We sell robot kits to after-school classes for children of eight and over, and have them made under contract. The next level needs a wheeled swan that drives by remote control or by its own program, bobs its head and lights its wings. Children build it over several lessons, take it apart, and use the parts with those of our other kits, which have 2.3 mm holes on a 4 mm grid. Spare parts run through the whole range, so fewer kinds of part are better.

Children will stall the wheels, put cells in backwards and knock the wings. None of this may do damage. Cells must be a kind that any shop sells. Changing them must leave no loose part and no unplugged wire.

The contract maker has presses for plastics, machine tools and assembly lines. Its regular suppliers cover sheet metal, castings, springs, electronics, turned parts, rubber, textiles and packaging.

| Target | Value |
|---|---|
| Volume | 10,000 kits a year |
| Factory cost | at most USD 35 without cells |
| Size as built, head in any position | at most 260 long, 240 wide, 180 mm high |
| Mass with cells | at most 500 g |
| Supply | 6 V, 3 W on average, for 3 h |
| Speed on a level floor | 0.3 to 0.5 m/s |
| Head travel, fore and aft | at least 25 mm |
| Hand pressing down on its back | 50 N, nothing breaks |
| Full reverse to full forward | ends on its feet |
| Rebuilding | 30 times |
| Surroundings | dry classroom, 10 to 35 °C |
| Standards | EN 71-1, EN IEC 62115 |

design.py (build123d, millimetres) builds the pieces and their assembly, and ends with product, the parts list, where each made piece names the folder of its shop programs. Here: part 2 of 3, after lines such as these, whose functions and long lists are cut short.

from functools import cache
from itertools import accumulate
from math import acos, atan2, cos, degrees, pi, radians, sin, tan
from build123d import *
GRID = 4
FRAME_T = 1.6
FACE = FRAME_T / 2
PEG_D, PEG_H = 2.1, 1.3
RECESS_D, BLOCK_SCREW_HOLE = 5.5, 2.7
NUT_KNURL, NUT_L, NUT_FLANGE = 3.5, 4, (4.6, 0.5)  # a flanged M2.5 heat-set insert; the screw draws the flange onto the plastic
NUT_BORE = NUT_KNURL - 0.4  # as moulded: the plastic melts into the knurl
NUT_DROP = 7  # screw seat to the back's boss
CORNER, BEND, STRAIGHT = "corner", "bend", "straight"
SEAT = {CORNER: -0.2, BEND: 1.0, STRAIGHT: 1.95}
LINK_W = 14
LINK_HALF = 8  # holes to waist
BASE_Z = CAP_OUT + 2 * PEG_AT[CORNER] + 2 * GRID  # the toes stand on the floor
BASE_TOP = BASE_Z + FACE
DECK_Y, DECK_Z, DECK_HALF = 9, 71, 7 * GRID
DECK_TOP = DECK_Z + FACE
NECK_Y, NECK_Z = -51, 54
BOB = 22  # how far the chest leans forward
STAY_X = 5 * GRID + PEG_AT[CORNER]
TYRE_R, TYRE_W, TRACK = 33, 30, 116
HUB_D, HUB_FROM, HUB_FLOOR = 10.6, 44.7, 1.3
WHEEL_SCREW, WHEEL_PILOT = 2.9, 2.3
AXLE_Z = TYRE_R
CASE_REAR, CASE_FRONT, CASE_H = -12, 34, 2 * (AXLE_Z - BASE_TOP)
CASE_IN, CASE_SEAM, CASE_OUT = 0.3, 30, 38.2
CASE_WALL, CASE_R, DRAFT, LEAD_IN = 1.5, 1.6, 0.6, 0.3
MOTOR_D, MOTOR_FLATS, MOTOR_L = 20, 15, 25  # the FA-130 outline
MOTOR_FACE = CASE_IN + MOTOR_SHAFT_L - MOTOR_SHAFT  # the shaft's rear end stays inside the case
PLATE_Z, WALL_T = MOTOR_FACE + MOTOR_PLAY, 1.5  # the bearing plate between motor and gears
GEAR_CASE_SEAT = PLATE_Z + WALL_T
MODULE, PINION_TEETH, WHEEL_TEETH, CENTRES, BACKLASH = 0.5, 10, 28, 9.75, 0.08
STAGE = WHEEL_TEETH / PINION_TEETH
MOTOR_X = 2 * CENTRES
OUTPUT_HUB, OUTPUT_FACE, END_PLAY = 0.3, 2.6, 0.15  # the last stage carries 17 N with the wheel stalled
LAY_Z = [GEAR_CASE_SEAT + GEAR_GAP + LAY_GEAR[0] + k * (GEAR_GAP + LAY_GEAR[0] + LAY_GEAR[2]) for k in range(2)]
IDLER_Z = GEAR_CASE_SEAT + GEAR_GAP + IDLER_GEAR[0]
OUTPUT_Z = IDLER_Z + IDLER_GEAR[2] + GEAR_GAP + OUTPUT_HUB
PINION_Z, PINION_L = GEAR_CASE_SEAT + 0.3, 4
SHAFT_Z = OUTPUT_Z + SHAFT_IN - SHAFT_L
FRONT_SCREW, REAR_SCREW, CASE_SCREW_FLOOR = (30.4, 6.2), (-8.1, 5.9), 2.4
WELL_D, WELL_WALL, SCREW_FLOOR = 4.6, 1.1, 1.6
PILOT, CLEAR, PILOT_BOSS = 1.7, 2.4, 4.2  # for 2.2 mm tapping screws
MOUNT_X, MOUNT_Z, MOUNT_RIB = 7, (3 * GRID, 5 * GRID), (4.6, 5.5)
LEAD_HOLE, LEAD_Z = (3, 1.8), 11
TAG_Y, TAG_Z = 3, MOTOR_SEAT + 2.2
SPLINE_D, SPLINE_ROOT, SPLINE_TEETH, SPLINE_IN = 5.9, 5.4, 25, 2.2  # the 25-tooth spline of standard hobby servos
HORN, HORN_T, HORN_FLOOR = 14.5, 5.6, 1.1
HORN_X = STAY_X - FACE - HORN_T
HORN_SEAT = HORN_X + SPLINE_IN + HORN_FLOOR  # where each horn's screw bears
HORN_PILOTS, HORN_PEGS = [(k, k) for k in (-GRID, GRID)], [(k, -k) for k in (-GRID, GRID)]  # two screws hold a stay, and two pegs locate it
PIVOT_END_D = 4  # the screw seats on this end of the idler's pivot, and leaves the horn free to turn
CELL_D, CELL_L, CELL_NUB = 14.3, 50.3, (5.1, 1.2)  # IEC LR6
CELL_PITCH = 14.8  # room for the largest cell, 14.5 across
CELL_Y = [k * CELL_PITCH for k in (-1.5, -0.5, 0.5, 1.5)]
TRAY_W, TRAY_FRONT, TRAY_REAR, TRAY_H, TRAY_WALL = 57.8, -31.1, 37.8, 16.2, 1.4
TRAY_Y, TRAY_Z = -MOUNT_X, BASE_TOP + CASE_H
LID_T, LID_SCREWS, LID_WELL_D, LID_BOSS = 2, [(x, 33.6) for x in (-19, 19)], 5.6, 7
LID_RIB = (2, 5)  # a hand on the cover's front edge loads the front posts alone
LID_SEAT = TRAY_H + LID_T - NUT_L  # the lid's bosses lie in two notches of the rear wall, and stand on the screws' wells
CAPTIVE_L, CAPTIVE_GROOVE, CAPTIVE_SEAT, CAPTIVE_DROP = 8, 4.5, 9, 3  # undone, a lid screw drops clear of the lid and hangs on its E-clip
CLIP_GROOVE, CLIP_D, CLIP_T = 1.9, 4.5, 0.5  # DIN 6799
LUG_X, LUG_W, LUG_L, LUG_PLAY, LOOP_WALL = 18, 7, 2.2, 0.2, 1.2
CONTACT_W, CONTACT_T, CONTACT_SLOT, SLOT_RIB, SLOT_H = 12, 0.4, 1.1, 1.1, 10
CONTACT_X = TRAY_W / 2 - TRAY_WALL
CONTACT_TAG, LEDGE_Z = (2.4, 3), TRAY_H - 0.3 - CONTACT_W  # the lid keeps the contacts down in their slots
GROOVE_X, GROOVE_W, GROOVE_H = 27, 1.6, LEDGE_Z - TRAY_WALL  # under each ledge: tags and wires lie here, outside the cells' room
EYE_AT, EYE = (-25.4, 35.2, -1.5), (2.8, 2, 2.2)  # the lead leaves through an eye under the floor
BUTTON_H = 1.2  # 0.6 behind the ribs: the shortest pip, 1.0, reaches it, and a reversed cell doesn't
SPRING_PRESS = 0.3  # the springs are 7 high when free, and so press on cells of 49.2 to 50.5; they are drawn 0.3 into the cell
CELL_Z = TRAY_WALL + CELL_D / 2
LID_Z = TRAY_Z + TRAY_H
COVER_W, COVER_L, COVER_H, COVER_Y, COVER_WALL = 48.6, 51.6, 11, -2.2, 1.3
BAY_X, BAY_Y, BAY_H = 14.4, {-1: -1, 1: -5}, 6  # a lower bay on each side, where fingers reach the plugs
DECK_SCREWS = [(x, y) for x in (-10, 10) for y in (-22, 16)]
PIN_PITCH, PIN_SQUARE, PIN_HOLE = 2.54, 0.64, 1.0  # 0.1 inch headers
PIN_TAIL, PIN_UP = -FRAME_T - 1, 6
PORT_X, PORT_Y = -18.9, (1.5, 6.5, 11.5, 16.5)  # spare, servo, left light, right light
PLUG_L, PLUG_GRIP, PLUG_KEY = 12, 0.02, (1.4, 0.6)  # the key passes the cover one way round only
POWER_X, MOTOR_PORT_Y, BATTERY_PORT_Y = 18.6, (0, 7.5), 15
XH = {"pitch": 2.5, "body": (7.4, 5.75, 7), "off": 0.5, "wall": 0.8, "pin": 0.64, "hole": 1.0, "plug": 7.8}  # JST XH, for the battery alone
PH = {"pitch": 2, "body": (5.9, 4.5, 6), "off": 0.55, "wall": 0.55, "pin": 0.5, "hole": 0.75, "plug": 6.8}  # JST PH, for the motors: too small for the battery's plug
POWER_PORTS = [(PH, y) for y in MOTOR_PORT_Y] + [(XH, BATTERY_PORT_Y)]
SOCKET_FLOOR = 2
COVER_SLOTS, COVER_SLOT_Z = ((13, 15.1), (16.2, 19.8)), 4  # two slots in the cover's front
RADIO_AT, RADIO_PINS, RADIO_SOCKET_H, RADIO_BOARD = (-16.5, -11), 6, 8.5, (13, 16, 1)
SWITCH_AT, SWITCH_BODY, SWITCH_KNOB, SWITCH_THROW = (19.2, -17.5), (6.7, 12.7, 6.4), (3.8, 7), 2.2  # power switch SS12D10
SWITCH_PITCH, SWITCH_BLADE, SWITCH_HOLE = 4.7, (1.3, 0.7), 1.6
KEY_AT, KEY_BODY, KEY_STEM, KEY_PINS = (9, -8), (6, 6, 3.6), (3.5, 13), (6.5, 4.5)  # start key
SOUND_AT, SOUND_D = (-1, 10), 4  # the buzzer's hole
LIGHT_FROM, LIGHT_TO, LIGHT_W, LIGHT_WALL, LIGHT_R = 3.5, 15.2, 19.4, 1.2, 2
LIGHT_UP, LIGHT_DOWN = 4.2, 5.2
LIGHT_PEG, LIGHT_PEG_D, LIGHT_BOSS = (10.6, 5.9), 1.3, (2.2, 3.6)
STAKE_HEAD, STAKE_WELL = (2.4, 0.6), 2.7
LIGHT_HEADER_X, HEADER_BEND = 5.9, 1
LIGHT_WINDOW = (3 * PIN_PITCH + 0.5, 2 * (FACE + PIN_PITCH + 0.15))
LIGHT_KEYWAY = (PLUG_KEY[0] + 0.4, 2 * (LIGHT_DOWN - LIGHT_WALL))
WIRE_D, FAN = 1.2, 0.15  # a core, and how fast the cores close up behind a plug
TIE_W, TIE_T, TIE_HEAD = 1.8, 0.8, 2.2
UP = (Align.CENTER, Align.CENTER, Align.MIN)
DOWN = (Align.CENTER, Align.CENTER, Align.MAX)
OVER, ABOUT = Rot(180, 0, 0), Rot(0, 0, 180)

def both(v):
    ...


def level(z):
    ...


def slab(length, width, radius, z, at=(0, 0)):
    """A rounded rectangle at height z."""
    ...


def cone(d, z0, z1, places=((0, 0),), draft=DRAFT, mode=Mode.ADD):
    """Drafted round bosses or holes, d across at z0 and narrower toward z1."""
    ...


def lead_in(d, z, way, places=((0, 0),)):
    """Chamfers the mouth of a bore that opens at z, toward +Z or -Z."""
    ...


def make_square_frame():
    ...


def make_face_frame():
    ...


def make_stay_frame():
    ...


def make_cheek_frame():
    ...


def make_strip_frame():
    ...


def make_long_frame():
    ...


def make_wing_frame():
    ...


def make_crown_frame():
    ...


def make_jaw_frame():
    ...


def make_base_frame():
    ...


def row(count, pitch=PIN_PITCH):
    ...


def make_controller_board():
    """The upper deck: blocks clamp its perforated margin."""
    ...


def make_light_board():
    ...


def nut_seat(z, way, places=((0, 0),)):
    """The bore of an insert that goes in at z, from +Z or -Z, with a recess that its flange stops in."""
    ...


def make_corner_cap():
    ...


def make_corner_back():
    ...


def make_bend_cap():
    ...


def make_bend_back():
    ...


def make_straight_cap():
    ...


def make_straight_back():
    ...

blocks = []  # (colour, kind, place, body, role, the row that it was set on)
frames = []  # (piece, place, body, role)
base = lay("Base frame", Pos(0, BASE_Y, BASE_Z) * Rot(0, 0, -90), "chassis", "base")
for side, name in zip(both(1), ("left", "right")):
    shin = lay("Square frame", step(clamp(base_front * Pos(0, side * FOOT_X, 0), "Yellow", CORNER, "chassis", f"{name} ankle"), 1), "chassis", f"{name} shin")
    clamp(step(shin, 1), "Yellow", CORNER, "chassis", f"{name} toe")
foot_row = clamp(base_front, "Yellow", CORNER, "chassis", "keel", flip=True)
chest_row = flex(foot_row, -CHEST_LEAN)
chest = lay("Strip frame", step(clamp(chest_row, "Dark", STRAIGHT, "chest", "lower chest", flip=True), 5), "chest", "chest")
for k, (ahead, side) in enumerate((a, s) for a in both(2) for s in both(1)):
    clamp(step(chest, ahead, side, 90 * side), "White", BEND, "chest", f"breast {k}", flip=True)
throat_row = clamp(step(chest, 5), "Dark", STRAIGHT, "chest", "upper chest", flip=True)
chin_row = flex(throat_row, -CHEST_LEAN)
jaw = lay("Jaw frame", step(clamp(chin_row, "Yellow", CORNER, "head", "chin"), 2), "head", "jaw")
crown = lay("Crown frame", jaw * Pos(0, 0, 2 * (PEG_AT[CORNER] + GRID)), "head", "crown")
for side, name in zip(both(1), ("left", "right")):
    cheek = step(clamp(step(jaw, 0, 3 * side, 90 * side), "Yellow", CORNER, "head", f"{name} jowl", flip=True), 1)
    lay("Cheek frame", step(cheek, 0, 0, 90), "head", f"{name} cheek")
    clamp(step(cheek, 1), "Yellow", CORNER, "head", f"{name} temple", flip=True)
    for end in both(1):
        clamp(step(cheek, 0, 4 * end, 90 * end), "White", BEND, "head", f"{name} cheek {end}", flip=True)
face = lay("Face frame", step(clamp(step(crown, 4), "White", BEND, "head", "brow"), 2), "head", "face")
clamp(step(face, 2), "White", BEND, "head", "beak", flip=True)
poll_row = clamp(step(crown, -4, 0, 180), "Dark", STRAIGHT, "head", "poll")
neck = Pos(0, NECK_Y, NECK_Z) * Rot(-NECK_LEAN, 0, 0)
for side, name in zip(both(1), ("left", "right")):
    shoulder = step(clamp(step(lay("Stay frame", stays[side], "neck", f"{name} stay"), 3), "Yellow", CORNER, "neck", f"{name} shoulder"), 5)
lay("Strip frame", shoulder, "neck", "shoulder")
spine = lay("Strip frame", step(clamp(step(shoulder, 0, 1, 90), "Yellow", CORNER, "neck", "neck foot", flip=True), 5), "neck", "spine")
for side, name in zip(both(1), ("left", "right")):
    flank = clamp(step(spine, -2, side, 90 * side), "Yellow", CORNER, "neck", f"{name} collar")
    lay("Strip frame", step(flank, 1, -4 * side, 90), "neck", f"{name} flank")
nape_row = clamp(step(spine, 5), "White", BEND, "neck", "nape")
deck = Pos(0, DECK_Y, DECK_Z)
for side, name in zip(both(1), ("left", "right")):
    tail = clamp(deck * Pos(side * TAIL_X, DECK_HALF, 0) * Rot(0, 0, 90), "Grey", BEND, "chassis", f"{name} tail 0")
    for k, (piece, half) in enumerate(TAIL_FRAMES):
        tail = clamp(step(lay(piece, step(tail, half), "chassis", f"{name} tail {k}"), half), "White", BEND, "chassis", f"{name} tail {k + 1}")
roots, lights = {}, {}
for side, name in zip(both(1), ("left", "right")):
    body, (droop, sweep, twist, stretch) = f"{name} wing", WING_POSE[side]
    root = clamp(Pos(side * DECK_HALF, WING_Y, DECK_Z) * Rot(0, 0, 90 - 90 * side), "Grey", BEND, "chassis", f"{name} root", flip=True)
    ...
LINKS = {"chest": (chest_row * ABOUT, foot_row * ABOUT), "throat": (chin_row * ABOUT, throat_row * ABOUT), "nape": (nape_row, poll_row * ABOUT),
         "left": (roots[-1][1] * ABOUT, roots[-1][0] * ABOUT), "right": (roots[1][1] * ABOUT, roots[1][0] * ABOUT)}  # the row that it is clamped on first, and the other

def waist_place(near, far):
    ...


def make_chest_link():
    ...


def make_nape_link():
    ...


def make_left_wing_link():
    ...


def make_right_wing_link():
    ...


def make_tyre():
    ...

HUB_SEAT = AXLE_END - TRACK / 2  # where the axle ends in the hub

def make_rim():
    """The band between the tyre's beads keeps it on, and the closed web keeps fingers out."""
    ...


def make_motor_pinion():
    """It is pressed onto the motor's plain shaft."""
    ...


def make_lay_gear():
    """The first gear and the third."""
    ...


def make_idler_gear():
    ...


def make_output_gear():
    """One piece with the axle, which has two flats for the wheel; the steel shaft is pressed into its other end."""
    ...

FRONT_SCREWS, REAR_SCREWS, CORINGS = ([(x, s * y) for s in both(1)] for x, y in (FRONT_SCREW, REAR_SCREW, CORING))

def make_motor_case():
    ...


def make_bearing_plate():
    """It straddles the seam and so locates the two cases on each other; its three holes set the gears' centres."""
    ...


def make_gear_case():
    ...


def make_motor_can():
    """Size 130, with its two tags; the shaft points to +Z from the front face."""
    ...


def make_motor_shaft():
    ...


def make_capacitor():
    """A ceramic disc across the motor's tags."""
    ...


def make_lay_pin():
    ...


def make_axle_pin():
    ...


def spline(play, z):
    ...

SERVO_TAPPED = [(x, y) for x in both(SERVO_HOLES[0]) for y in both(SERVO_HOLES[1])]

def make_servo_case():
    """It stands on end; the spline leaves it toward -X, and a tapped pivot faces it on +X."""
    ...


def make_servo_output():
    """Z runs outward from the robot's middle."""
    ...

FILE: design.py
def horn(driven):
    with BuildPart() as part:
        extrude(slab(HORN, HORN, 1.5, HORN_T), -HORN_T, taper=DRAFT)
        with BuildSketch():
            with PolarLocations(5.2, 4):
                RectangleRounded(1.7, 3.6, 0.5)
        extrude(amount=HORN_T - 1.5, taper=1, mode=Mode.SUBTRACT)
        if driven:
            extrude(spline(0.03, 0), SPLINE_IN, dir=(0, 0, 1), mode=Mode.SUBTRACT)
        else:
            cone(SPLINE_D + 0.2, 0, SPLINE_IN, draft=0, mode=Mode.SUBTRACT)
        lead_in(SPLINE_D - 0.1 if driven else SPLINE_D + 0.2, 0, -1)
        cone(RECESS_D, HORN_T, SPLINE_IN + HORN_FLOOR - (0 if driven else END_PLAY), mode=Mode.SUBTRACT)
        cone(BLOCK_SCREW_HOLE if driven else PIVOT_END_D + 0.2, 0, HORN_T, draft=0, mode=Mode.SUBTRACT)
        cone(PILOT + 0.05, HORN_T, 0, HORN_PILOTS, 0.5, Mode.SUBTRACT)
        lead_in(PILOT, HORN_T, 1, HORN_PILOTS)
        cone(PEG_D + 0.1, HORN_T, HORN_T + PEG_H, HORN_PEGS, 8)
    return part.part


def make_drive_horn():
    return horn(True)


def make_idler_horn():
    return horn(False)


# ================================================================ battery case
TRAY_SCREWS = [(x, 0) for x in both(MOUNT_Z[0])]
TRAY_GROW = (TRAY_H - TRAY_WALL) * tan(radians(DRAFT))
LOOPS = [(x, TRAY_FRONT - TRAY_GROW - LUG_L / 2) for x in both(LUG_X)]
DIVIDERS = {1: (-2, 0, 2), -1: (-2, -1, 1, 2)}  # between the contacts on each side, in cell pitches


def tray_outline(inset, z):
    return slab(TRAY_W - 2 * inset, TRAY_REAR - TRAY_FRONT - 2 * inset, 2.2 - inset, z, (0, (TRAY_REAR + TRAY_FRONT) / 2))


TAG_SLOTS = [(WIRE_D / 4 - CONTACT_X, y) for y in (CELL_Y[0], CELL_Y[3])]
CLIP_Z = CAPTIVE_SEAT + CAPTIVE_GROOVE


def make_battery_tray():
    """Two loops at the front take the lid's lugs; the lid's screws go up through wells in the overhang at the rear."""
    between = CELL_PITCH - CONTACT_W - 0.3
    with BuildPart() as part:
        extrude(tray_outline(-TRAY_GROW, TRAY_H), -TRAY_H, taper=DRAFT)
        extrude(tray_outline(TRAY_WALL - TRAY_GROW, TRAY_H), TRAY_WALL - TRAY_H, taper=DRAFT, mode=Mode.SUBTRACT)
        cone(LID_WELL_D + 2 * LOOP_WALL, TRAY_WALL, LID_SEAT, LID_SCREWS)
        for x, y in LID_SCREWS:  # the room of each screw's clip, open toward the middle, and the notch for the lid's boss
            extrude(slab(2 * CLIP_D, CLIP_D + 0.5, CLIP_D / 2, CLIP_Z - CAPTIVE_DROP, (x - (2 if x > 0 else -2), y)), TRAY_H, taper=-DRAFT, mode=Mode.SUBTRACT)
            extrude(slab(LID_BOSS + 2 * LUG_PLAY, LID_BOSS, 1, LID_SEAT, (x, TRAY_REAR)), NUT_L, taper=-2, mode=Mode.SUBTRACT)
        with BuildSketch(level(TRAY_WALL)):  # ribs between the cells
            with Locations(*[(0, k * CELL_PITCH) for k in (-1, 1)]):
                RectangleRounded(36, 1.2, 0.4)
            with Locations(*[(0, k * CELL_PITCH) for k in (0, 2)]):
                RectangleRounded(14, 1.2, 0.4)
        extrude(amount=3, taper=1)
        with BuildSketch(level(LEDGE_Z)):  # slots for the contacts' edges
            for side, places in DIVIDERS.items():
                with Locations(*[(side * CONTACT_X, k * CELL_PITCH) for k in places]):
                    Rectangle(2 * CONTACT_SLOT, between)
                    with Locations((-side * (CONTACT_SLOT + SLOT_RIB / 2), 0)):
                        Rectangle(SLOT_RIB, between + 2)
            Rectangle(TRAY_W, -2 * TRAY_FRONT - TRAY_WALL, mode=Mode.INTERSECT)
        extrude(amount=SLOT_H, taper=0.5)
        with BuildSketch(level(TRAY_WALL)):  # the ledges that the contacts stand on
            with Locations(*[(x, 0) for x in both(CONTACT_X - CONTACT_SLOT)]):
                Rectangle(2 * SLOT_RIB + 0.2, -2 * TRAY_FRONT - TRAY_WALL)
        extrude(amount=LEDGE_Z - TRAY_WALL)
        for x in both(GROOVE_X):
            extrude(slab(GROOVE_W, 4 * CELL_PITCH, 0.5, 0, (x, 0)), GROOVE_H, taper=1, mode=Mode.SUBTRACT)
        with Locations(*[(x, y, GROOVE_H) for x, y in TAG_SLOTS]):
            Box(CONTACT_T + 0.4, CONTACT_TAG[0] + 0.6, TRAY_WALL, align=UP, mode=Mode.SUBTRACT)
        with Locations(EYE_AT[:2]):
            Box(EYE[0] + 2 * LOOP_WALL, EYE[1], EYE[2] + LOOP_WALL, align=DOWN)
            with Locations((0, 0, -EYE[2])):
                Box(EYE[0], EYE[1], EYE[2] + TRAY_WALL, align=UP, mode=Mode.SUBTRACT)
        with Locations(*[(x, y, TRAY_H) for x, y in LOOPS]):
            with Locations((0, 0.25, 0)):
                Box(LUG_W + 2 * LUG_PLAY + 2 * LOOP_WALL, LUG_L + 0.5, 2.8, align=DOWN)
            Box(LUG_W + 2 * LUG_PLAY + 2 * LOOP_WALL, LUG_L, TRAY_WALL + LUG_PLAY + LOOP_WALL, align=UP)
            with Locations((0, 0, TRAY_WALL + LUG_PLAY)):
                Box(LUG_W + 2 * LUG_PLAY, LUG_L, TRAY_H / 2, align=DOWN, mode=Mode.SUBTRACT)
        cone(LID_WELL_D, 0, CAPTIVE_SEAT, LID_SCREWS, mode=Mode.SUBTRACT)
        cone(BLOCK_SCREW_HOLE, 0, LID_SEAT, LID_SCREWS, 0, Mode.SUBTRACT)
        cone(CLEAR, 0, TRAY_WALL, TRAY_SCREWS, 0, Mode.SUBTRACT)
    return part.part


LID_POSTS = [(x, y + DECK_Y - TRAY_Y) for x, y in DECK_SCREWS]
LID_POST_H = DECK_Z - FACE - LID_Z


def make_battery_lid():
    """Its four posts carry the controller with wings and tail. Nothing of it reaches in among the cells, so it slides straight off to the rear with them."""
    with BuildPart() as part:
        extrude(tray_outline(LEAD_IN - TRAY_GROW, 0), LID_T, taper=2)
        with BuildSketch():
            with Locations(*[(x, y + LUG_L / 2) for x, y in LOOPS]):
                Rectangle(LUG_W, 2 * LUG_L)
        extrude(amount=TRAY_WALL, taper=2)
        chamfer(part.edges().group_by(Axis.Y)[0].group_by(Axis.Z)[-1], LEAD_IN)
        cone(5.2, LID_T, LID_POST_H, LID_POSTS)
        extrude(slab(TRAY_W - 2 * TRAY_WALL, LID_RIB[0], 0.4, LID_T, (0, LID_POSTS[0][1])), LID_RIB[1], taper=1)  # carries the front posts to the side walls
        cone(PILOT + 0.1, LID_POST_H, TRAY_WALL, LID_POSTS, 0.5, Mode.SUBTRACT)
        lead_in(PILOT, LID_POST_H, 1, LID_POSTS)
        for x, y in LID_SCREWS:
            extrude(slab(LID_BOSS, 2 * (TRAY_REAR - LEAD_IN - y), 1, 0, (x, y)), LID_SEAT - TRAY_H, taper=2)
        nut_seat(LID_T, 1, LID_SCREWS)
    return part.part


def make_cell():
    with BuildPart() as part:
        cone(CELL_D, 0, CELL_L - CELL_NUB[1], draft=0)
        chamfer(part.edges().filter_by(GeomType.CIRCLE), 0.45)
        cone(CELL_NUB[0], 0, CELL_L, draft=0)
    return part.part


SPRING_H = 2 * (CONTACT_X - CONTACT_T) - BUTTON_H - CELL_L + SPRING_PRESS


def contact(buttons, springs):
    """A plated strip with a pressed button for each plus pole and a conical spring for each minus pole; a single one has a solder tag. Z points at the cell, Y up."""
    places = buttons + springs
    with BuildPart() as part:
        with BuildSketch():
            with Locations((0, LEDGE_Z - CELL_Z)):
                RectangleRounded(max(places) - min(places) + CONTACT_W, CONTACT_W, 0.8, align=(Align.CENTER, Align.MIN))
                if len(places) == 1:
                    Rectangle(*CONTACT_TAG, align=(Align.CENTER, Align.MAX))
        extrude(amount=CONTACT_T)
        for x in buttons:
            cone(5, CONTACT_T, CONTACT_T + BUTTON_H, [(x, 0)], 30)
        for x in springs:
            with Locations((x, 0, CONTACT_T)):
                Cone(4, 2.4, SPRING_H, align=UP)
                Cone(3.4, 1.8, SPRING_H, align=UP, mode=Mode.SUBTRACT)
    return part.part


def make_double_contact():
    return contact([-CELL_PITCH / 2], [CELL_PITCH / 2])


def make_middle_contact():
    return contact([CELL_PITCH / 2], [-CELL_PITCH / 2])


def make_plus_contact():
    return contact([0], [])


def make_minus_contact():
    return contact([], [0])


# ================================================================ controller
def cover_body(inset, below):
    """The cover's outside, or the room in it: a box with two lower bays for the plugs."""
    high = COVER_H - inset + below
    whole = Solid.extrude_taper(slab(COVER_W - 2 * inset, COVER_L - 2 * inset, 2 - inset, -below, (0, COVER_Y)).face(), (0, 0, high), 1)
    bays = [slab(40, 60, 1 + inset, BAY_H - inset, (side * (BAY_X - inset + 20), y - inset + 30)) for side, y in BAY_Y.items()]
    return whole - [Solid.extrude_taper(bay.face(), (0, 0, COVER_H), -1) for bay in bays]


COVER_WINDOWS = [
    *[(PORT_X, y, 3 * PIN_PITCH + 0.5, PIN_PITCH + 0.4) for y in PORT_Y],
    *[(PORT_X, y - PIN_PITCH / 2, PLUG_KEY[0] + 0.4, 2 * PLUG_KEY[1] + 0.4) for y in PORT_Y],
    *[(POWER_X, y - series["off"], series["body"][0] + 0.5, series["body"][1] + 0.4) for series, y in POWER_PORTS],
    (*RADIO_AT, PIN_PITCH + 0.6, RADIO_PINS * PIN_PITCH + 0.6),
    (*SWITCH_AT, SWITCH_KNOB[0] + 1, SWITCH_KNOB[0] + SWITCH_THROW + 1.5),
]
COVER_HOLES = [(*KEY_AT, KEY_STEM[0] + 1), (*SOUND_AT, SOUND_D)]


def cover_slots():
    with BuildPart(mode=Mode.PRIVATE) as slots:
        for left, right in COVER_SLOTS:
            extrude(slab(right - left, 2 * COVER_WALL + 0.8, 0.2, COVER_SLOT_Z, ((left + right) / 2, COVER_Y - COVER_L / 2)), COVER_H, taper=-0.5)
    return slots.part


def make_controller_cover():
    with BuildPart() as part:
        add(cover_body(0, 0))
        fillet(part.faces().sort_by(Axis.Z)[-1].edges(), 0.6)
        add(cover_body(COVER_WALL, 1), mode=Mode.SUBTRACT)
        cone(WELL_D + 2 * WELL_WALL + 0.3, COVER_H - 0.5, 0, DECK_SCREWS, 1)
        cone(WELL_D + 0.3, COVER_H, SCREW_FLOOR, DECK_SCREWS, 1, Mode.SUBTRACT)
        cone(CLEAR, 0, COVER_H, DECK_SCREWS, 0, Mode.SUBTRACT)
        for x, y, length, width in COVER_WINDOWS:
            extrude(slab(length, width, 0.3, BAY_H - COVER_WALL - 0.1, (x, y)), COVER_H, mode=Mode.SUBTRACT)
        for x, y, d in COVER_HOLES:
            cone(d, BAY_H, COVER_H, [(x, y)], 0, Mode.SUBTRACT)
        add(cover_slots(), mode=Mode.SUBTRACT)
    return part.part


def pins(places, z0, z1, play=0, mode=Mode.ADD):
    with Locations(*[(x, y, z0) for x, y in places]):
        Box(PIN_SQUARE + play, PIN_SQUARE + play, z1 - z0, align=UP, mode=mode)


def make_header():
    with BuildPart() as part:
        Box(3 * PIN_PITCH, PIN_PITCH, PIN_PITCH, align=UP)
        pins([(x, 0) for x in row(3)], PIN_TAIL, PIN_PITCH + PIN_UP)
    return part.part


def make_angled_header():
    """Its pins point along X."""
    with BuildPart() as part:
        with Locations((HEADER_BEND + PIN_PITCH / 2, 0, 0)):
            Box(PIN_PITCH, 3 * PIN_PITCH, PIN_PITCH, align=UP)
        pins([(0, y) for y in row(3)], PIN_TAIL, (PIN_PITCH + PIN_SQUARE) / 2)
        with Locations(*[(0, y, PIN_PITCH / 2) for y in row(3)]):
            Box(HEADER_BEND + PIN_PITCH + PIN_UP, PIN_SQUARE, PIN_SQUARE, align=(Align.MIN, Align.CENTER, Align.CENTER))
    return part.part


def make_signal_plug():
    with BuildPart() as part:
        Box(3 * PIN_PITCH, PIN_PITCH, PLUG_L, align=UP)
        with Locations((0, PIN_PITCH / 2, 0)):
            Box(*PLUG_KEY, PLUG_L, align=(Align.CENTER, Align.MIN, Align.MIN))
        pins([(x, 0) for x in row(3)], 0, PIN_UP + 0.5, -PLUG_GRIP, Mode.SUBTRACT)
    return part.part


def socket(series):
    length, width, high = series["body"]
    with BuildPart() as part:
        with Locations((0, -series["off"], 0)):
            Box(length, width, high, align=UP)
            with Locations((0, 0, SOCKET_FLOOR)):
                Box(length - 2 * series["wall"], width - 2 * series["wall"], high, align=UP, mode=Mode.SUBTRACT)
                Box(2, width, high, align=(Align.CENTER, Align.MIN, Align.MIN), mode=Mode.SUBTRACT)  # keyway
        pins([(x, 0) for x in row(2, series["pitch"])], PIN_TAIL, high - 0.5, series["pin"] - PIN_SQUARE)
    return part.part


def plug(series):
    length, width, high = series["body"]
    with BuildPart() as part:
        with Locations((0, -series["off"], SOCKET_FLOOR)):
            Box(length - 2 * series["wall"], width - 2 * series["wall"], series["plug"], align=UP)
            Box(1.8, width / 2, series["plug"], align=(Align.CENTER, Align.MIN, Align.MIN))  # key
        pins([(x, 0) for x in row(2, series["pitch"])], 0, high, series["pin"] - PIN_SQUARE - PLUG_GRIP, Mode.SUBTRACT)
    return part.part


def make_power_socket():
    return socket(XH)


def make_power_plug():
    return plug(XH)


def make_motor_socket():
    return socket(PH)


def make_motor_plug():
    return plug(PH)


def make_radio_socket():
    with BuildPart() as part:
        Box(PIN_PITCH, RADIO_PINS * PIN_PITCH, RADIO_SOCKET_H, align=UP)
        pins([(0, y) for y in row(RADIO_PINS)], PIN_TAIL, 0)
        pins([(0, y) for y in row(RADIO_PINS)], 2, RADIO_SOCKET_H, -PLUG_GRIP, Mode.SUBTRACT)
    return part.part


def make_receiver():
    """A radio module on a row of pins, with its chip, crystal and ceramic aerial."""
    under, (length, width, thick) = 3.2, RADIO_BOARD
    with BuildPart() as part:
        Box(PIN_PITCH, RADIO_PINS * PIN_PITCH, under, align=UP)
        with Locations((length / 2 - 1.5, 0, under)):
            Box(length, width, thick, align=UP)
            for x, y, size in ((0, -2, (4, 4, 0.9)), (-0.5, 4, (3.2, 2.5, 0.8)), (5, 0, (2, 9, 1.2))):
                with Locations((x, y, thick)):
                    Box(*size, align=UP)
        pins([(0, y) for y in row(RADIO_PINS)], -PIN_UP, under + thick + 0.8)
    return part.part


def make_switch_body():
    with BuildPart() as part:
        Box(*SWITCH_BODY, align=UP)
        with Locations(*[(0, y, 0) for y in row(3, SWITCH_PITCH)]):
            Box(*SWITCH_BLADE, -PIN_TAIL, align=DOWN)
        with Locations((0, 0, 1)):
            Box(SWITCH_KNOB[0] + 0.1, SWITCH_KNOB[0] + SWITCH_THROW, SWITCH_BODY[2], align=UP, mode=Mode.SUBTRACT)
            Box(SWITCH_KNOB[0] + 1.1, SWITCH_KNOB[0] + SWITCH_THROW + 2, 1.6, align=UP, mode=Mode.SUBTRACT)
    return part.part


def make_switch_knob():
    with BuildPart() as part:
        with Locations((0, 0, 1.05)):
            Box(SWITCH_KNOB[0], SWITCH_KNOB[0], SWITCH_BODY[2] + SWITCH_KNOB[1] - 1, align=UP)
            Box(SWITCH_KNOB[0] + 1, SWITCH_KNOB[0] + 1.6, 1.5, align=UP)
    return part.part


def make_key():
    """The stem is drawn in one with the body, without its 0.25 of travel"""
    with BuildPart() as part:
        Box(*KEY_BODY, align=UP)
        cone(KEY_STEM[0], 0, KEY_STEM[1], draft=1)
        pins([(x, y) for x in row(2, KEY_PINS[0]) for y in row(2, KEY_PINS[1])], PIN_TAIL, 1.5)
    return part.part


# ================================================================ wing lights: two pegs of the top go through board and bottom, and are staked hot
LIGHT_L, LIGHT_MIDDLE = LIGHT_TO - LIGHT_FROM, ((LIGHT_FROM + LIGHT_TO) / 2, 0)
LIGHT_PEGS = [(LIGHT_PEG[0], y) for y in both(LIGHT_PEG[1])]


def light_half(high, boss):
    way = 1 if high > 0 else -1
    with BuildPart(mode=Mode.PRIVATE) as part:
        extrude(slab(LIGHT_L, LIGHT_W, LIGHT_R, 0, LIGHT_MIDDLE), high, taper=2)
        fillet(part.faces().sort_by(Axis.Z)[-1 if way > 0 else 0].edges(), 1.4)
        extrude(slab(LIGHT_L - 2 * LIGHT_WALL, LIGHT_W - 2 * LIGHT_WALL, LIGHT_R - 1, 0, LIGHT_MIDDLE), high - way * LIGHT_WALL, taper=2, mode=Mode.SUBTRACT)
        cone(boss, high - way, way * FACE, LIGHT_PEGS, 1)
        with Locations((LIGHT_FROM, 0, 0)):  # the board's way in
            Box(4, LINK_W + 0.3, FRAME_T, mode=Mode.SUBTRACT)
    return part.part


STAKE_Z = STAKE_HEAD[1] - LIGHT_DOWN


def light_top(staked):
    """As moulded, each peg stands out by what it takes to form its head."""
    with BuildPart() as part:
        add(light_half(LIGHT_UP, LIGHT_BOSS[0]))
        if staked:
            cone(LIGHT_PEG_D, FACE, STAKE_Z, LIGHT_PEGS, 0.5)
            cone(STAKE_HEAD[0], STAKE_Z, -LIGHT_DOWN, LIGHT_PEGS, 20)
        else:
            cone(LIGHT_PEG_D, FACE, STAKE_Z - 1.6 * LIGHT_PEG_D, LIGHT_PEGS, 0.5)
    return part.part


def make_light_top():
    return light_top(True)


def make_light_bottom():
    with BuildPart() as part:
        add(light_half(-LIGHT_DOWN, LIGHT_BOSS[1]))
        cone(LIGHT_PEG_D + 0.1, 0, -LIGHT_DOWN, LIGHT_PEGS, 0, Mode.SUBTRACT)
        lead_in(LIGHT_PEG_D + 0.1, -FACE, 1, LIGHT_PEGS)
        cone(STAKE_WELL, -LIGHT_DOWN, STAKE_Z, LIGHT_PEGS, 5, Mode.SUBTRACT)
        with Locations((LIGHT_TO, 0, 0)):  # the plug's way in, and its key's
            Box(4, *LIGHT_WINDOW, mode=Mode.SUBTRACT)
            Box(4, *LIGHT_KEYWAY, mode=Mode.SUBTRACT)
    return part.part


# ================================================================ screws and ties
def make_tie():
    """A cable tie, drawn tight round a two-core lead and trimmed. It lies behind the hole that the lead leaves by, and takes a pull off the solder."""
    with BuildPart() as part:
        with BuildSketch():
            SlotCenterToCenter(WIRE_D, WIRE_D + 2 * TIE_T)
            with Locations((0, (WIRE_D + TIE_HEAD) / 2 + TIE_T / 2)):
                Rectangle(TIE_HEAD + TIE_T, TIE_HEAD)
            SlotCenterToCenter(WIRE_D, WIRE_D, mode=Mode.SUBTRACT)
        extrude(amount=TIE_W / 2, both=True)
    return part.part


def screw(d, length, head_d, head_h, point):
    """A pan head with a cross recess; the shank points to -Z. Tapping screws lock in the thread that they form; the horn's screw takes thread lock."""
    r, rim = d / 2, 0.45 * head_h
    with BuildPart() as part:
        with BuildSketch(Plane.XZ):
            with BuildLine():
                Polyline((0.28 * head_d, head_h), (0, head_h), (0, -length), (0.2 if point > d / 2 else r - point, -length), (r, point - length), (r, 0), (head_d / 2, 0), (head_d / 2, rim))
                RadiusArc((head_d / 2, rim), (0.28 * head_d, head_h), -0.9 * head_h)
            make_face()
        revolve(axis=Axis.Z)
        with BuildSketch(Plane.XZ, Plane.YZ):
            Polygon((0, 0.1 * head_h), (0.27 * head_d, head_h), (-0.27 * head_d, head_h), align=None)
        extrude(amount=0.055 * head_d, both=True, mode=Mode.SUBTRACT)
    return part.part


def make_block_screw():
    return screw(2.5, 6, 5, 2.1, 0.3)


def make_servo_screw():
    return screw(2, 6, 4, 1.6, 0.24)


def make_short_screw():
    return screw(2.2, 6.5, 4.2, 1.83, 1.76)


def make_case_screw():
    return screw(2.2, 9.5, 4.2, 1.83, 1.76)


def make_wheel_screw():
    return screw(WHEEL_SCREW, 9.5, 5.5, 2.41, 2.32)


def make_lid_screw():
    with BuildPart() as part:
        add(screw(2.5, CAPTIVE_L, 5, 2.1, 0.3))
        with BuildSketch(level(-CAPTIVE_GROOVE)):
            Circle(CLIP_D / 2)
            Circle(CLIP_GROOVE / 2, mode=Mode.SUBTRACT)
        extrude(amount=-CLIP_T - 0.05, mode=Mode.SUBTRACT)
    return part.part


def make_lid_clip():
    """Its mouth is toward +X."""
    with BuildPart() as part:
        with BuildSketch():
            Circle(CLIP_D / 2)
            Circle(CLIP_GROOVE / 2, mode=Mode.SUBTRACT)
            Rectangle(CLIP_D, 0.85 * CLIP_GROOVE, align=(Align.MIN, Align.CENTER), mode=Mode.SUBTRACT)
        extrude(amount=CLIP_T)
    return part.part


def make_block_nut():
    """It is drawn to the root of its knurl, whose crests lie in the plastic"""
    with BuildPart() as part:
        Cylinder(NUT_FLANGE[0] / 2, NUT_FLANGE[1], align=DOWN)
        Cylinder((NUT_BORE + 0.08) / 2, NUT_L, align=DOWN)
        Cylinder(1.25, NUT_L, align=DOWN, mode=Mode.SUBTRACT)
    return part.part


# ================================================================ places
SIDES = (-1, 1)  # left and right as seen from the front
units = [Plane((0, 0, AXLE_Z), x_dir=(0, -1, 0), z_dir=(s, 0, 0)).location for s in SIDES]
wheels = [u * Pos(0, 0, TRACK / 2) for u in units]
motors = [u * Pos(MOTOR_X, 0, MOTOR_FACE) for u in units]
horn_axes = [neck * Rot(0, 90 * s, 0) for s in SIDES]
servo = Pos(0, NECK_Y, BASE_TOP)
tray = Pos(0, TRAY_Y, TRAY_Z)
board_top = Pos(0, DECK_Y, DECK_TOP)
ports = [board_top * Pos(PORT_X, y, 0) for y in PORT_Y]
power_ports = [board_top * Pos(POWER_X, y, 0) for _, y in POWER_PORTS]
light_headers = [lights[s] * Pos(LIGHT_HEADER_X, 0, -FACE) * OVER for s in SIDES]
signal_plugs = [p * Pos(0, 0, PIN_PITCH) * ABOUT for p in ports[1:]] + [h * Pos(HEADER_BEND + PIN_PITCH, 0, PIN_PITCH / 2) * Rot(0, 90, 0) * Rot(0, 0, 90) for h in light_headers]
ties = [u * Plane((CASE_REAR + CASE_WALL + 0.3 + TIE_W / 2, 0, LEAD_Z), x_dir=(0, 1, 0), z_dir=(-1, 0, 0)).location for u in units]
ties += [tray * Plane(Vector(EYE_AT) - (0, (EYE[1] + TIE_W) / 2 + 0.1, 0), x_dir=(1, 0, 0), z_dir=(0, 1, 0)).location]
CELL_WAY = (-1, 1, -1, 1)  # where each cell's plus pole points
CELL_TIP = CONTACT_X - CONTACT_T - BUTTON_H


def contact_place(side, y):
    return tray * Plane((side * CONTACT_X, y, CELL_Z), x_dir=(0, -side, 0), z_dir=(-side, 0, 0)).location


def block_places(colour, kind):
    return [place for c, k, place, *_ in blocks if (c, k) == (colour, kind)]


def frame_places(piece):
    return [place for p, place, *_ in frames if p == piece]


short_screws = [Pos(s * z, TRAY_Y, BASE_Z - FACE) * OVER for s in SIDES for z in MOUNT_Z]  # gearmotors
short_screws += [tray * Pos(x, y, TRAY_WALL) for x, y in TRAY_SCREWS]
short_screws += [neck * Pos(s * (STAY_X + FACE), k, k) * Rot(0, 90 * s, 0) for s in SIDES for k in both(GRID)]
case_screws = [p for u in units for p in [u * Pos(x, y, GEAR_CASE_SEAT + CASE_SCREW_FLOOR) for x, y in FRONT_SCREWS] + [u * Pos(x, y, PLATE_Z - CASE_SCREW_FLOOR) * OVER for x, y in REAR_SCREWS]]
case_screws += [board_top * Pos(x, y, SCREW_FLOOR) for x, y in DECK_SCREWS]

# The points that each lead passes on its way to the controller; the spare length lies in loops on the cover, and lets the battery lid slide off.
COURSE = {
    "left light": [(-80.5, -53.5, 103.5), (-86.5, -58, 112), (-92.5, -52.5, 124.5), (-94.5, -39.5, 130), (-96, -26, 129.5), (-98, -6.5, 119), (-100, 7.5, 105.5),
                   (-99.5, 17, 92), (-95, 21, 79.5), (-86, 23.5, 73), (-75.5, 24.5, 74), (-68.5, 26.5, 80), (-66.6, 26, 89), (-57.5, 19, 94.5),
                   (-42, 10.5, 101.5), (-28.5, 12.5, 99.5), (-21, 19.5, 93)],
    "right light": [(93.5, -21.5, 102.5), (97.5, -23, 97.5), (101, -18, 87.5), (101, -10.5, 78), (97, 0.5, 66.5), (86.5, 15, 57.5), (74, 32, 50),
                    (59, 39, 41), (43, 38, 35), (31, 35, 34.5), (18, 35.5, 35.5), (1.5, 40.5, 41.5), (-12, 43, 51), (-17, 44.5, 61.5), (-17.5, 45.5, 74),
                    (-18, 42, 89.5), (-19, 34, 95.5), (-19, 27.5, 93)],
    "servo": [(10, -32, 62.5), (10, -25.5, 67), (10, -23.5, 77), (12, -18, 85.5), (19, -4.5, 90), (23, 9, 92.5), (24, 17, 93), (23.5, 26, 92.5),
              (19, 32.5, 90), (8.5, 37.5, 87.5), (-2, 38.5, 86.5), (-6, 32, 87.5), (-2.5, 26.5, 88), (8, 25.5, 87), (12, 21, 86),
              (10, 11, 85.5), (3.5, 9, 87), (-1.5, 10.5, 89.5), (-5, 14, 96), (-11.5, 15, 98.5), (-16.5, 15.5, 96)],
    "in the gearmotor": [(MOTOR_X - MOTOR_D / 2 - 2, TAG_Y, TAG_Z), (3.5, 3.1, 7), (-0.5, 2.7, 9.3), (-4.3, 1.1, 10.7)],
    "plus wire": [(-27, CELL_Y[0] + 1, 1.5), (-27, CELL_Y[1], 1.4), (-27, 15, 1.5), (-26.9, 21.5, -0.4), (-25.3, 27, -1.5)],
    "minus wire": [(-27, CELL_Y[3] + 1, 1.5), (-26.8, 27.5, -0.6)],
    "left motor": [(-9, 21, 33.5), (-2, 28, 36.5), (6, 34.5, 43.5), (14, 41, 52), (20, 44.5, 62), (21.5, 45, 74), (19, 44, 85), (12.5, 40, 92), (5, 32, 94), (1, 22, 95),
                   (0.5, 11, 95.5), (3.5, 2, 95), (10, -1.5, 95.5), (16, 2, 96), (18.4, 7.5, 93), (18.6, 9, 87.5)],
    "right motor": [(11.3, 21, 33.8), (13.5, 29, 37.5), (17, 35, 45), (18, 40, 57), (18, 42, 71), (17.5, 40.5, 84), (16, 36, 94.5), (10, 28, 98.5), (5, 19, 98.5),
                    (5.5, 10.5, 98.5), (11.5, 7, 99), (17, 10.5, 98.5), (18.6, 15.3, 94.5), (18.6, 16.5, 88.5)],
    "battery": [(-25.6, 36, 43.8), (-26, 38.3, 50), (-28, 38.7, 58), (-31.2, 38, 64.2), (-33.5, 33, 69), (-33, 28, 75), (-28.5, 28, 82), (-19.5, 31, 85.5), (-6, 25.5, 85.5),
                (-0.8, 19, 88.5), (1.5, 12.5, 91), (4.5, 8.5, 91.8), (9.5, 7.8, 92.3), (13.3, 11.3, 93.2), (14.8, 17, 94.7), (17, 22.3, 93.3), (18.5, 24, 87.5)],
}

if __name__ == "__main__":
    corner_cap, corner_back, bend_cap, bend_back, straight_cap, straight_back = make_corner_cap(), make_corner_back(), make_bend_cap(), make_bend_back(), make_straight_cap(), make_straight_back()
    square, stay, cheek_frame, strip, long_frame, wing_frame = make_square_frame(), make_stay_frame(), make_cheek_frame(), make_strip_frame(), make_long_frame(), make_wing_frame()
    block_screw, block_nut, short_screw, case_screw, servo_screw, wheel_screw = make_block_screw(), make_block_nut(), make_short_screw(), make_case_screw(), make_servo_screw(), make_wheel_screw()
    motor_case, bearing_plate, gear_case, can, shaft, capacitor = make_motor_case(), make_bearing_plate(), make_gear_case(), make_motor_can(), make_motor_shaft(), make_capacitor()
    pinion, lay_gear, idler_gear, output_gear = make_motor_pinion(), make_lay_gear(), make_idler_gear(), make_output_gear()
    lay_pin, axle_pin, rim, tyre, tie = make_lay_pin(), make_axle_pin(), make_rim(), make_tyre(), make_tie()
    cell, double_contact, lid_screw, lid_clip, chest_link = make_cell(), make_double_contact(), make_lid_screw(), make_lid_clip(), make_chest_link()
    header, angled_header, signal_plug, motor_socket, motor_plug = make_header(), make_angled_header(), make_signal_plug(), make_motor_socket(), make_motor_plug()
    light_board, light_top, light_bottom = make_light_board(), make_light_top(), make_light_bottom()
    assembly = Compound(children=[
        frame_places("Base frame")[0] * make_base_frame(),  # Base frame-1
        *[p * square for p in frame_places("Square frame")],  # Square frame
        *[p * stay for p in frame_places("Stay frame")],  # Stay frame
        *[p * cheek_frame for p in frame_places("Cheek frame")],  # Cheek frame
        *[p * strip for p in frame_places("Strip frame")],  # Strip frame
        *[p * long_frame for p in frame_places("Long frame")],  # Long frame
        *[p * wing_frame for p in frame_places("Wing frame")],  # Wing frame
        frame_places("Crown frame")[0] * make_crown_frame(),  # Crown frame-1
        frame_places("Jaw frame")[0] * make_jaw_frame(),  # Jaw frame-1
        frame_places("Face frame")[0] * make_face_frame(),  # Face frame-1
        *[p * corner_cap for p in block_places("Yellow", CORNER)],  # Yellow corner cap
        *[p * corner_back for p in block_places("Yellow", CORNER)],  # Yellow corner back
        *[p * bend_cap for p in block_places("White", BEND)],  # White bend cap
        *[p * bend_back for p in block_places("White", BEND)],  # White bend back
        *[p * bend_cap for p in block_places("Grey", BEND)],  # Grey bend cap
        *[p * bend_back for p in block_places("Grey", BEND)],  # Grey bend back
        *[p * straight_cap for p in block_places("Dark", STRAIGHT)],  # Dark straight cap
        *[p * straight_back for p in block_places("Dark", STRAIGHT)],  # Dark straight back
        *[p * Pos(0, 0, SEAT[kind]) * Rot(0, 0, 20 * k) * block_screw for k, (_, kind, p, *_) in enumerate(blocks)],  # Block screw
        *[p * Pos(0, 0, SEAT[kind] - NUT_DROP) * OVER * block_nut for _, kind, p, *_ in blocks],  # Block nut
        *[LINKS[name][0] * chest_link for name in ("chest", "throat")],  # Chest link
        LINKS["nape"][0] * make_nape_link(),  # Nape link-1
        LINKS["left"][0] * make_left_wing_link(),  # Left wing link-1
        LINKS["right"][0] * make_right_wing_link(),  # Right wing link-1
        *[u * motor_case for u in units],  # Motor case
        *[u * bearing_plate for u in units],  # Bearing plate
        *[u * gear_case for u in units],  # Gear case
        *[m * can for m in motors],  # Motor can
        *[m * shaft for m in motors],  # Motor shaft
        *[u * Pos(MOTOR_X - MOTOR_D / 2 - 1.2, 0, TAG_Z) * capacitor for u in units],  # Capacitor
        *[u * Pos(MOTOR_X, 0, PINION_Z) * pinion for u in units],  # Motor pinion
        *[u * Pos(CENTRES, 0, z) * lay_gear for u in units for z in LAY_Z],  # Lay gear
        *[u * Pos(0, 0, IDLER_Z) * idler_gear for u in units],  # Idler gear
        *[u * Pos(0, 0, OUTPUT_Z) * output_gear for u in units],  # Output gear
        *[u * Pos(CENTRES, 0, PLATE_Z) * lay_pin for u in units],  # Lay pin
        *[u * Pos(0, 0, SHAFT_Z) * axle_pin for u in units],  # Axle pin
        *[w * rim for w in wheels],  # Rim
        *[w * tyre for w in wheels],  # Tyre
        *[w * Pos(0, 0, HUB_SEAT + HUB_FLOOR) * wheel_screw for w in wheels],  # Wheel screw
        servo * make_servo_case(),  # Servo case-1
        horn_axes[0] * make_servo_output(),  # Servo output-1
        horn_axes[0] * Pos(0, 0, HORN_X) * make_drive_horn(),  # Drive horn-1
        horn_axes[1] * Pos(0, 0, HORN_X) * Rot(0, 0, 90) * make_idler_horn(),  # Idler horn-1
        *[a * Pos(0, 0, HORN_SEAT) * block_screw for a in horn_axes],  # Horn screw
        *[servo * Pos(x, y, -FRAME_T) * OVER * servo_screw for x, y in SERVO_TAPPED],  # Servo screw
        tray * make_battery_tray(),  # Battery tray-1
        tray * Pos(0, 0, TRAY_H) * make_battery_lid(),  # Battery lid-1
        *[tray * Pos(way * (CELL_TIP - CELL_L), y, CELL_Z) * Rot(0, 90 * way, 0) * cell for y, way in zip(CELL_Y, CELL_WAY)],  # Cell
        *[contact_place(1, y) * double_contact for y in both(CELL_PITCH)],  # Double contact
        contact_place(-1, 0) * make_middle_contact(),  # Middle contact-1
        contact_place(-1, CELL_Y[0]) * make_plus_contact(),  # Plus contact-1
        contact_place(-1, CELL_Y[3]) * make_minus_contact(),  # Minus contact-1
        *[tray * Pos(x, y, CAPTIVE_SEAT) * OVER * lid_screw for x, y in LID_SCREWS],  # Lid screw
        *[tray * Pos(x, y, CLIP_Z) * Rot(0, 0, 180 * (x < 0)) * lid_clip for x, y in LID_SCREWS],  # Lid clip
        *[tray * Pos(x, y, TRAY_H + LID_T) * block_nut for x, y in LID_SCREWS],  # Lid nut
        *[p * tie for p in ties],  # Tie
        deck * Pos(0, 0, -FACE) * make_controller_board(),  # Controller board-1
        board_top * make_controller_cover(),  # Controller cover-1
        *[p * header for p in ports],  # Header
        *[p * motor_socket for p in power_ports[:2]],  # Motor socket
        *[p * motor_plug for p in power_ports[:2]],  # Motor plug
        power_ports[2] * make_power_socket(),  # Power socket-1
        power_ports[2] * make_power_plug(),  # Power plug-1
        board_top * Pos(*RADIO_AT, 0) * make_radio_socket(),  # Radio socket-1
        board_top * Pos(*RADIO_AT, RADIO_SOCKET_H) * make_receiver(),  # Receiver-1
        board_top * Pos(*SWITCH_AT, 0) * make_switch_body(),  # Switch body-1
        board_top * Pos(SWITCH_AT[0], SWITCH_AT[1] + SWITCH_THROW / 2, 0) * make_switch_knob(),  # Switch knob-1
        board_top * Pos(*KEY_AT, 0) * make_key(),  # Key-1
        *[p * light_board for p in frame_places("Light board")],  # Light board
        *[lights[s] * light_top for s in SIDES],  # Light top
        *[lights[s] * light_bottom for s in SIDES],  # Light bottom
        *[p * angled_header for p in light_headers],  # Angled header
        *[p * signal_plug for p in signal_plugs],  # Signal plug
        *[p * short_screw for p in short_screws],  # Short screw
        *[p * case_screw for p in case_screws],  # Case screw
    ])

    # ------------------------------------------------------------ names
    def xyz(place, x=0, y=0, z=0):
        return [round(v, 3) for v in (place * Pos(x, y, z)).position]

    def way(place, x=0, y=0, z=1):
        return [round(v, 5) for v in ((place * Pos(x, y, z)).position - place.position).normalized()]

    def copies(piece, *numbers):
        return [f"{piece}-{n}" for n in numbers]

    block, plate = {}, {}
    for k, (colour, kind, place, body, role, at) in enumerate(blocks):
        n = sum(b[:2] == (colour, kind) for b in blocks[:k + 1])
        block[role] = {"cap": f"{colour} {kind} cap-{n}", "back": f"{colour} {kind} back-{n}", "screw": f"Block screw-{k + 1}", "nut": f"Block nut-{k + 1}", "place": place, "row": at, "body": body}
    for k, (piece, place, body, role) in enumerate(frames):
        plate[role] = {"name": f"{piece}-{sum(f[0] == piece for f in frames[:k + 1])}", "place": place, "body": body}

    def members(body):
        return [b[part] for b in block.values() if b["body"] == body for part in ("cap", "back", "screw", "nut")] + [p["name"] for p in plate.values() if p["body"] == body]

    # ------------------------------------------------------------ order of assembly
    def put(names, direction, travel):
        return {"put": [names] if isinstance(names, str) else names, "from": direction, "travel": travel}

    def aside(name, steps, direction, travel):
        return [{"group": name, "steps": steps}, put("@" + name, direction, travel)]

    def back_on(role):
        """A back with its nut goes onto the frame that is there; in a tight corner it comes square to that frame."""
        b, tight = block[role], role.split()[-1] in ("toe", "jowl", "temple", "collar")
        inward = Vector(way(b["place"], z=-1))
        if tight:
            inward = max((Vector(way(b["row"], z=z)) for z in both(1)), key=inward.dot)
        return aside(role + " back", [{"put": [b["back"]]}, put(b["nut"], way(b["place"], z=-1), 6)], list(inward), 4)

    def cap_on(role):
        b = block[role]
        return [put(b["cap"], way(b["place"]), 6), put(b["screw"], way(b["place"]), 8)]

    def onto(role, name, place):
        """A frame or link comes onto a back's pegs from the cap's side."""
        toward_cap = Vector(way(place)).dot(Vector(way(block[role]["place"]))) > 0
        return [put(name, way(place, z=1 if toward_cap else -1), 4)]

    def fit(role, next_frame=None, name=None, place=None):
        if next_frame:
            name, place = plate[next_frame]["name"], plate[next_frame]["place"]
        return back_on(role) + (onto(role, name, place) if name else []) + cap_on(role)

    ABOVE, BELOW, FRONT = [0, 0, 1], [0, 0, -1], [0, -1, 0]
    NAMES = ("left", "right")
    order = [{"put": ["Base frame-1"]}]
    for i, (s, name) in enumerate(zip(SIDES, NAMES), 1):
        out = [s, 0, 0]
        motor = [{"put": copies("Motor can", i) + copies("Motor shaft", i)}, put(f"Capacitor-{i}", out, 6)]
        axle = [{"put": [f"Output gear-{i}"]}, put(f"Axle pin-{i}", [-s, 0, 0], 10)]
        steps = [{"put": [f"Motor case-{i}"]}, *aside(f"{name} motor", motor, out, 32), {"put": [f"Tie-{i}"], "in_place": "tied"}, put(f"Bearing plate-{i}", out, 14), put(f"Motor pinion-{i}", out, 12),
                 put(f"Lay pin-{i}", out, 16), put(f"Lay gear-{2 * i - 1}", out, 16), put(f"Idler gear-{i}", out, 16), put(f"Lay gear-{2 * i}", out, 12), *aside(f"{name} axle", axle, out, 44), put(f"Gear case-{i}", out, 28),
                 put(copies("Case screw", 4 * i - 3, 4 * i - 2), out, 20), put(copies("Case screw", 4 * i - 1, 4 * i), [-s, 0, 0], 38)]
        order += aside(f"{name} gearmotor", steps, ABOVE, 25) + [put(copies("Short screw", 2 * i - 1, 2 * i), BELOW, 10)]
    horns = [{"put": ["Servo case-1", "Servo output-1"]}, put("Drive horn-1", [-1, 0, 0], 6), put("Horn screw-1", [-1, 0, 0], 10), put("Idler horn-1", [1, 0, 0], 6), put("Horn screw-2", [1, 0, 0], 10)]
    order += aside("servo", horns, ABOVE, 25) + [put(copies("Servo screw", 1, 2, 3, 4), BELOW, 10)]
    contacts = [{"put": ["Battery tray-1"]}, put(copies("Double contact", 1, 2) + ["Middle contact-1", "Plus contact-1", "Minus contact-1"], ABOVE, 20), {"put": ["Tie-3"], "in_place": "tied"},
                put(copies("Lid screw", 1, 2), BELOW, 24), put("Lid clip-1", [1, 0, 0], 7), put("Lid clip-2", [-1, 0, 0], 7)]
    order += aside("battery case", contacts, ABOVE, 25) + [put(copies("Short screw", 5, 6), ABOVE, 25)]
    for name in NAMES:
        order += fit(f"{name} ankle", f"{name} shin") + fit(f"{name} toe")

    on_board = copies("Header", 1, 2, 3, 4) + copies("Motor socket", 1, 2) + ["Power socket-1", "Radio socket-1", "Key-1"]
    steps = [{"put": ["Controller board-1"]}, put(on_board, ABOVE, 6), *aside("switch", [{"put": ["Switch body-1", "Switch knob-1"]}], ABOVE, 16)]
    for i, (s, name) in enumerate(zip(SIDES, NAMES), 1):
        for k in range(4):
            steps += fit(f"{name} tail {k}", f"{name} tail {k}" if k < 3 else None)
        light = [{"put": [f"Light board-{i}"]}, put(f"Angled header-{i}", way(lights[s], z=-1), 5), put(f"Light top-{i}", way(lights[s]), 10), put(f"Light bottom-{i}", way(lights[s], z=-1), 8)]
        wing = [{"put": [plate[f"{name} inner feather"]["name"]]}, *fit(f"{name} wrist", f"{name} middle feather"), *fit(f"{name} hand", f"{name} outer feather"),
                *back_on(f"{name} light"), *aside(f"{name} light", light, way(lights[s]), 12), *cap_on(f"{name} light"), *fit(f"{name} arm", None, f"{name.title()} wing link-1", roots[s][1])]
        steps += [{"group": f"{name} wing", "steps": wing}, put(f"@{name} wing", [s, 0, 0], 80)] + back_on(f"{name} root") + cap_on(f"{name} root")
    swans_back = [{"put": ["Battery lid-1"]}, put(copies("Lid nut", 1, 2), ABOVE, 6), *aside("deck", steps, ABOVE, 16), put("Controller cover-1", ABOVE, 16),
                  put(copies("Case screw", 9, 10, 11, 12), ABOVE, 22), put("Receiver-1", ABOVE, 10)]

    steps = [{"put": [plate["jaw"]["name"]]}, *fit("chin", None, "Chest link-2", chin_row), *fit("left jowl", "left cheek"), *fit("right jowl", "right cheek")]
    steps += back_on("left temple") + back_on("right temple") + onto("left temple", plate["crown"]["name"], crown) + cap_on("left temple") + cap_on("right temple")
    steps += [s for name in NAMES for end in both(1) for s in fit(f"{name} cheek {end}")] + fit("brow", "face") + fit("beak") + fit("upper chest", "chest")
    steps += [s for k in range(4) for s in fit(f"breast {k}")] + fit("lower chest", None, "Chest link-1", chest_row) + back_on("poll")
    for i, (s, name) in enumerate(zip(SIDES, NAMES), 1):  # the neck is built up from the horns
        order += [put(plate[f"{name} stay"]["name"], [s, 0, 0], 6), put(copies("Short screw", 5 + 2 * i, 6 + 2 * i), [s, 0, 0], 10)]
    order += back_on("left shoulder") + back_on("right shoulder") + onto("left shoulder", plate["shoulder"]["name"], shoulder) + cap_on("left shoulder") + cap_on("right shoulder")
    order += fit("neck foot", "spine") + fit("nape", None, "Nape link-1", nape_row) + fit("left collar", "left flank") + fit("right collar", "right flank")
    order += [{"group": "head and chest", "steps": steps}, {"put": ["@head and chest"], "path": [[-2 * v for v in way(poll_row)], [0, -70, 0]]}] + cap_on("poll") + fit("keel")
    for i, (s, name) in enumerate(zip(SIDES, NAMES), 1):
        order += aside(f"{name} wheel", [{"put": [f"Rim-{i}"]}, put(f"Tyre-{i}", [s, 0, 0], 34)], [s, 0, 0], 45)
        order += [put(f"Wheel screw-{i}", [s, 0, 0], 32)]
        swans_back += [put(f"Signal plug-{3 + i}", way(lights[s], 1, 0, 0), 10), put(f"Signal plug-{1 + i}", ABOVE, 14)]
    # The cells go in just before the swan's back. To change them, the lid's two captive screws are undone, and the lid slides off to the rear. No plug is pulled: the leads' spare loops pay out.
    order += [{"put": ["Cell-1"], "path": [[0, 0, 16], [0, 40, 20]]}, put(copies("Cell", 2, 3, 4), ABOVE, 20)]
    undone = {name: [0, 0, -CAPTIVE_DROP] for name in copies("Lid screw", 1, 2) + copies("Lid clip", 1, 2)}
    order += [{"group": "swan's back", "steps": swans_back}, put("@swan's back", [0, 1, 0], 110) | {"aside": undone},
              put(["Signal plug-1", "Power plug-1"] + copies("Motor plug", 1, 2), ABOVE, 14)]

    # ------------------------------------------------------------ bodies and joints
    X = [1, 0, 0]
    bodies = {"chassis": ["Base frame-1"], "switch": ["Switch knob-1"], "chest": members("chest"), "head": members("head") + ["Chest link-2"],
              "neck": members("neck") + ["Servo output-1", "Drive horn-1", "Idler horn-1", "Horn screw-1", "Nape link-1"] + copies("Short screw", 7, 8, 9, 10)}
    # Chest, head and neck are a four-bar linkage with three rubber pivots. The servo turns the fourth, the loop's pin, by 20 degrees, and the swan bobs its head.
    joints = [
        {"name": "bob", "type": "hinge", "on": "chassis", "moves": "chest", "at": xyz(foot_row, LINK_HALF), "axis": X, "range": [0, BOB], "flexes": "Chest link-1"},
        {"name": "throat", "type": "hinge", "on": "chest", "moves": "head", "at": xyz(throat_row, LINK_HALF), "axis": X, "range": [-BOB, 0], "flexes": "Chest link-2"},
        {"name": "nape", "type": "hinge", "on": "head", "moves": "neck", "at": xyz(waist_place(*LINKS["nape"])), "axis": X, "range": [0, BOB], "flexes": "Nape link-1"},
        {"name": "switch", "type": "slide", "on": "chassis", "moves": "switch", "at": xyz(board_top, *SWITCH_AT), "axis": [0, 1, 0], "range": [-SWITCH_THROW, 0],
         "holds_by": ["Switch body-1", "Switch knob-1"]},
    ]
    couples, drives = [], [{"joint": "bob", "by": ["Servo case-1", "Servo output-1"], "rated": 0.1, "peak": 0.28, "speed": 300, "brake": False}]
    joins = [[b["nut"], b["back"], "press"] for b in block.values()] + [[nut, "Battery lid-1", "press"] for nut in copies("Lid nut", 1, 2)]
    joins += [[name, "Controller board-1", "solder"] for name in on_board + ["Switch body-1"]]
    joins += [[f"Signal plug-{k}", f"Header-{k + 1}", "press"] for k in (1, 2, 3)] + [["Power plug-1", "Power socket-1", "press"], ["Receiver-1", "Radio socket-1", "press"]]
    for i, (s, name) in enumerate(zip(SIDES, NAMES), 1):
        bodies["chassis"] += members(f"{name} wing")
        train = [(f"{name} wheel", 0, [f"Output gear-{i}", f"Axle pin-{i}", f"Rim-{i}", f"Tyre-{i}", f"Wheel screw-{i}"]),
                 (f"{name} third gear", CENTRES, [f"Lay gear-{2 * i}"]), (f"{name} second gear", 0, [f"Idler gear-{i}"]),
                 (f"{name} first gear", CENTRES, [f"Lay gear-{2 * i - 1}"]), (f"{name} rotor", MOTOR_X, [f"Motor pinion-{i}", f"Motor shaft-{i}"])]
        for body, x, parts in train:
            bodies[body] = parts
            joints.append({"name": body, "type": "hinge", "on": "chassis", "moves": body, "at": xyz(units[i - 1], x, 0, CASE_OUT), "axis": X})
        couples += [{"follows": b[0], "drive": a[0], "ratio": -STAGE, "between": [b[2][0], a[2][0]]} for a, b in zip(train, train[1:])]
        drives.append({"joint": f"{name} wheel", "by": [f"Motor can-{i}", f"Motor shaft-{i}"], "rated": 0.045, "peak": 0.11, "speed": 720, "brake": False})
        joins += [[f"Tyre-{i}", f"Rim-{i}", "press"], [f"Capacitor-{i}", f"Motor can-{i}", "solder"], [f"Motor plug-{i}", f"Motor socket-{i}", "press"],
                  [f"Motor pinion-{i}", f"Motor shaft-{i}", "press"], [f"Axle pin-{i}", f"Output gear-{i}", "press"],
                  [f"Angled header-{i}", f"Light board-{i}", "solder"], [f"Signal plug-{3 + i}", f"Angled header-{i}", "press"], [f"Light top-{i}", f"Light bottom-{i}", "stake"]]

    # ------------------------------------------------------------ leads
    WHITE_CORE, BLACK_CORE = "#e9e7ee plastic", "#18181a plastic"
    THREE, TWO = (WHITE_CORE, WHITE_CORE, BLACK_CORE), (WHITE_CORE, BLACK_CORE)
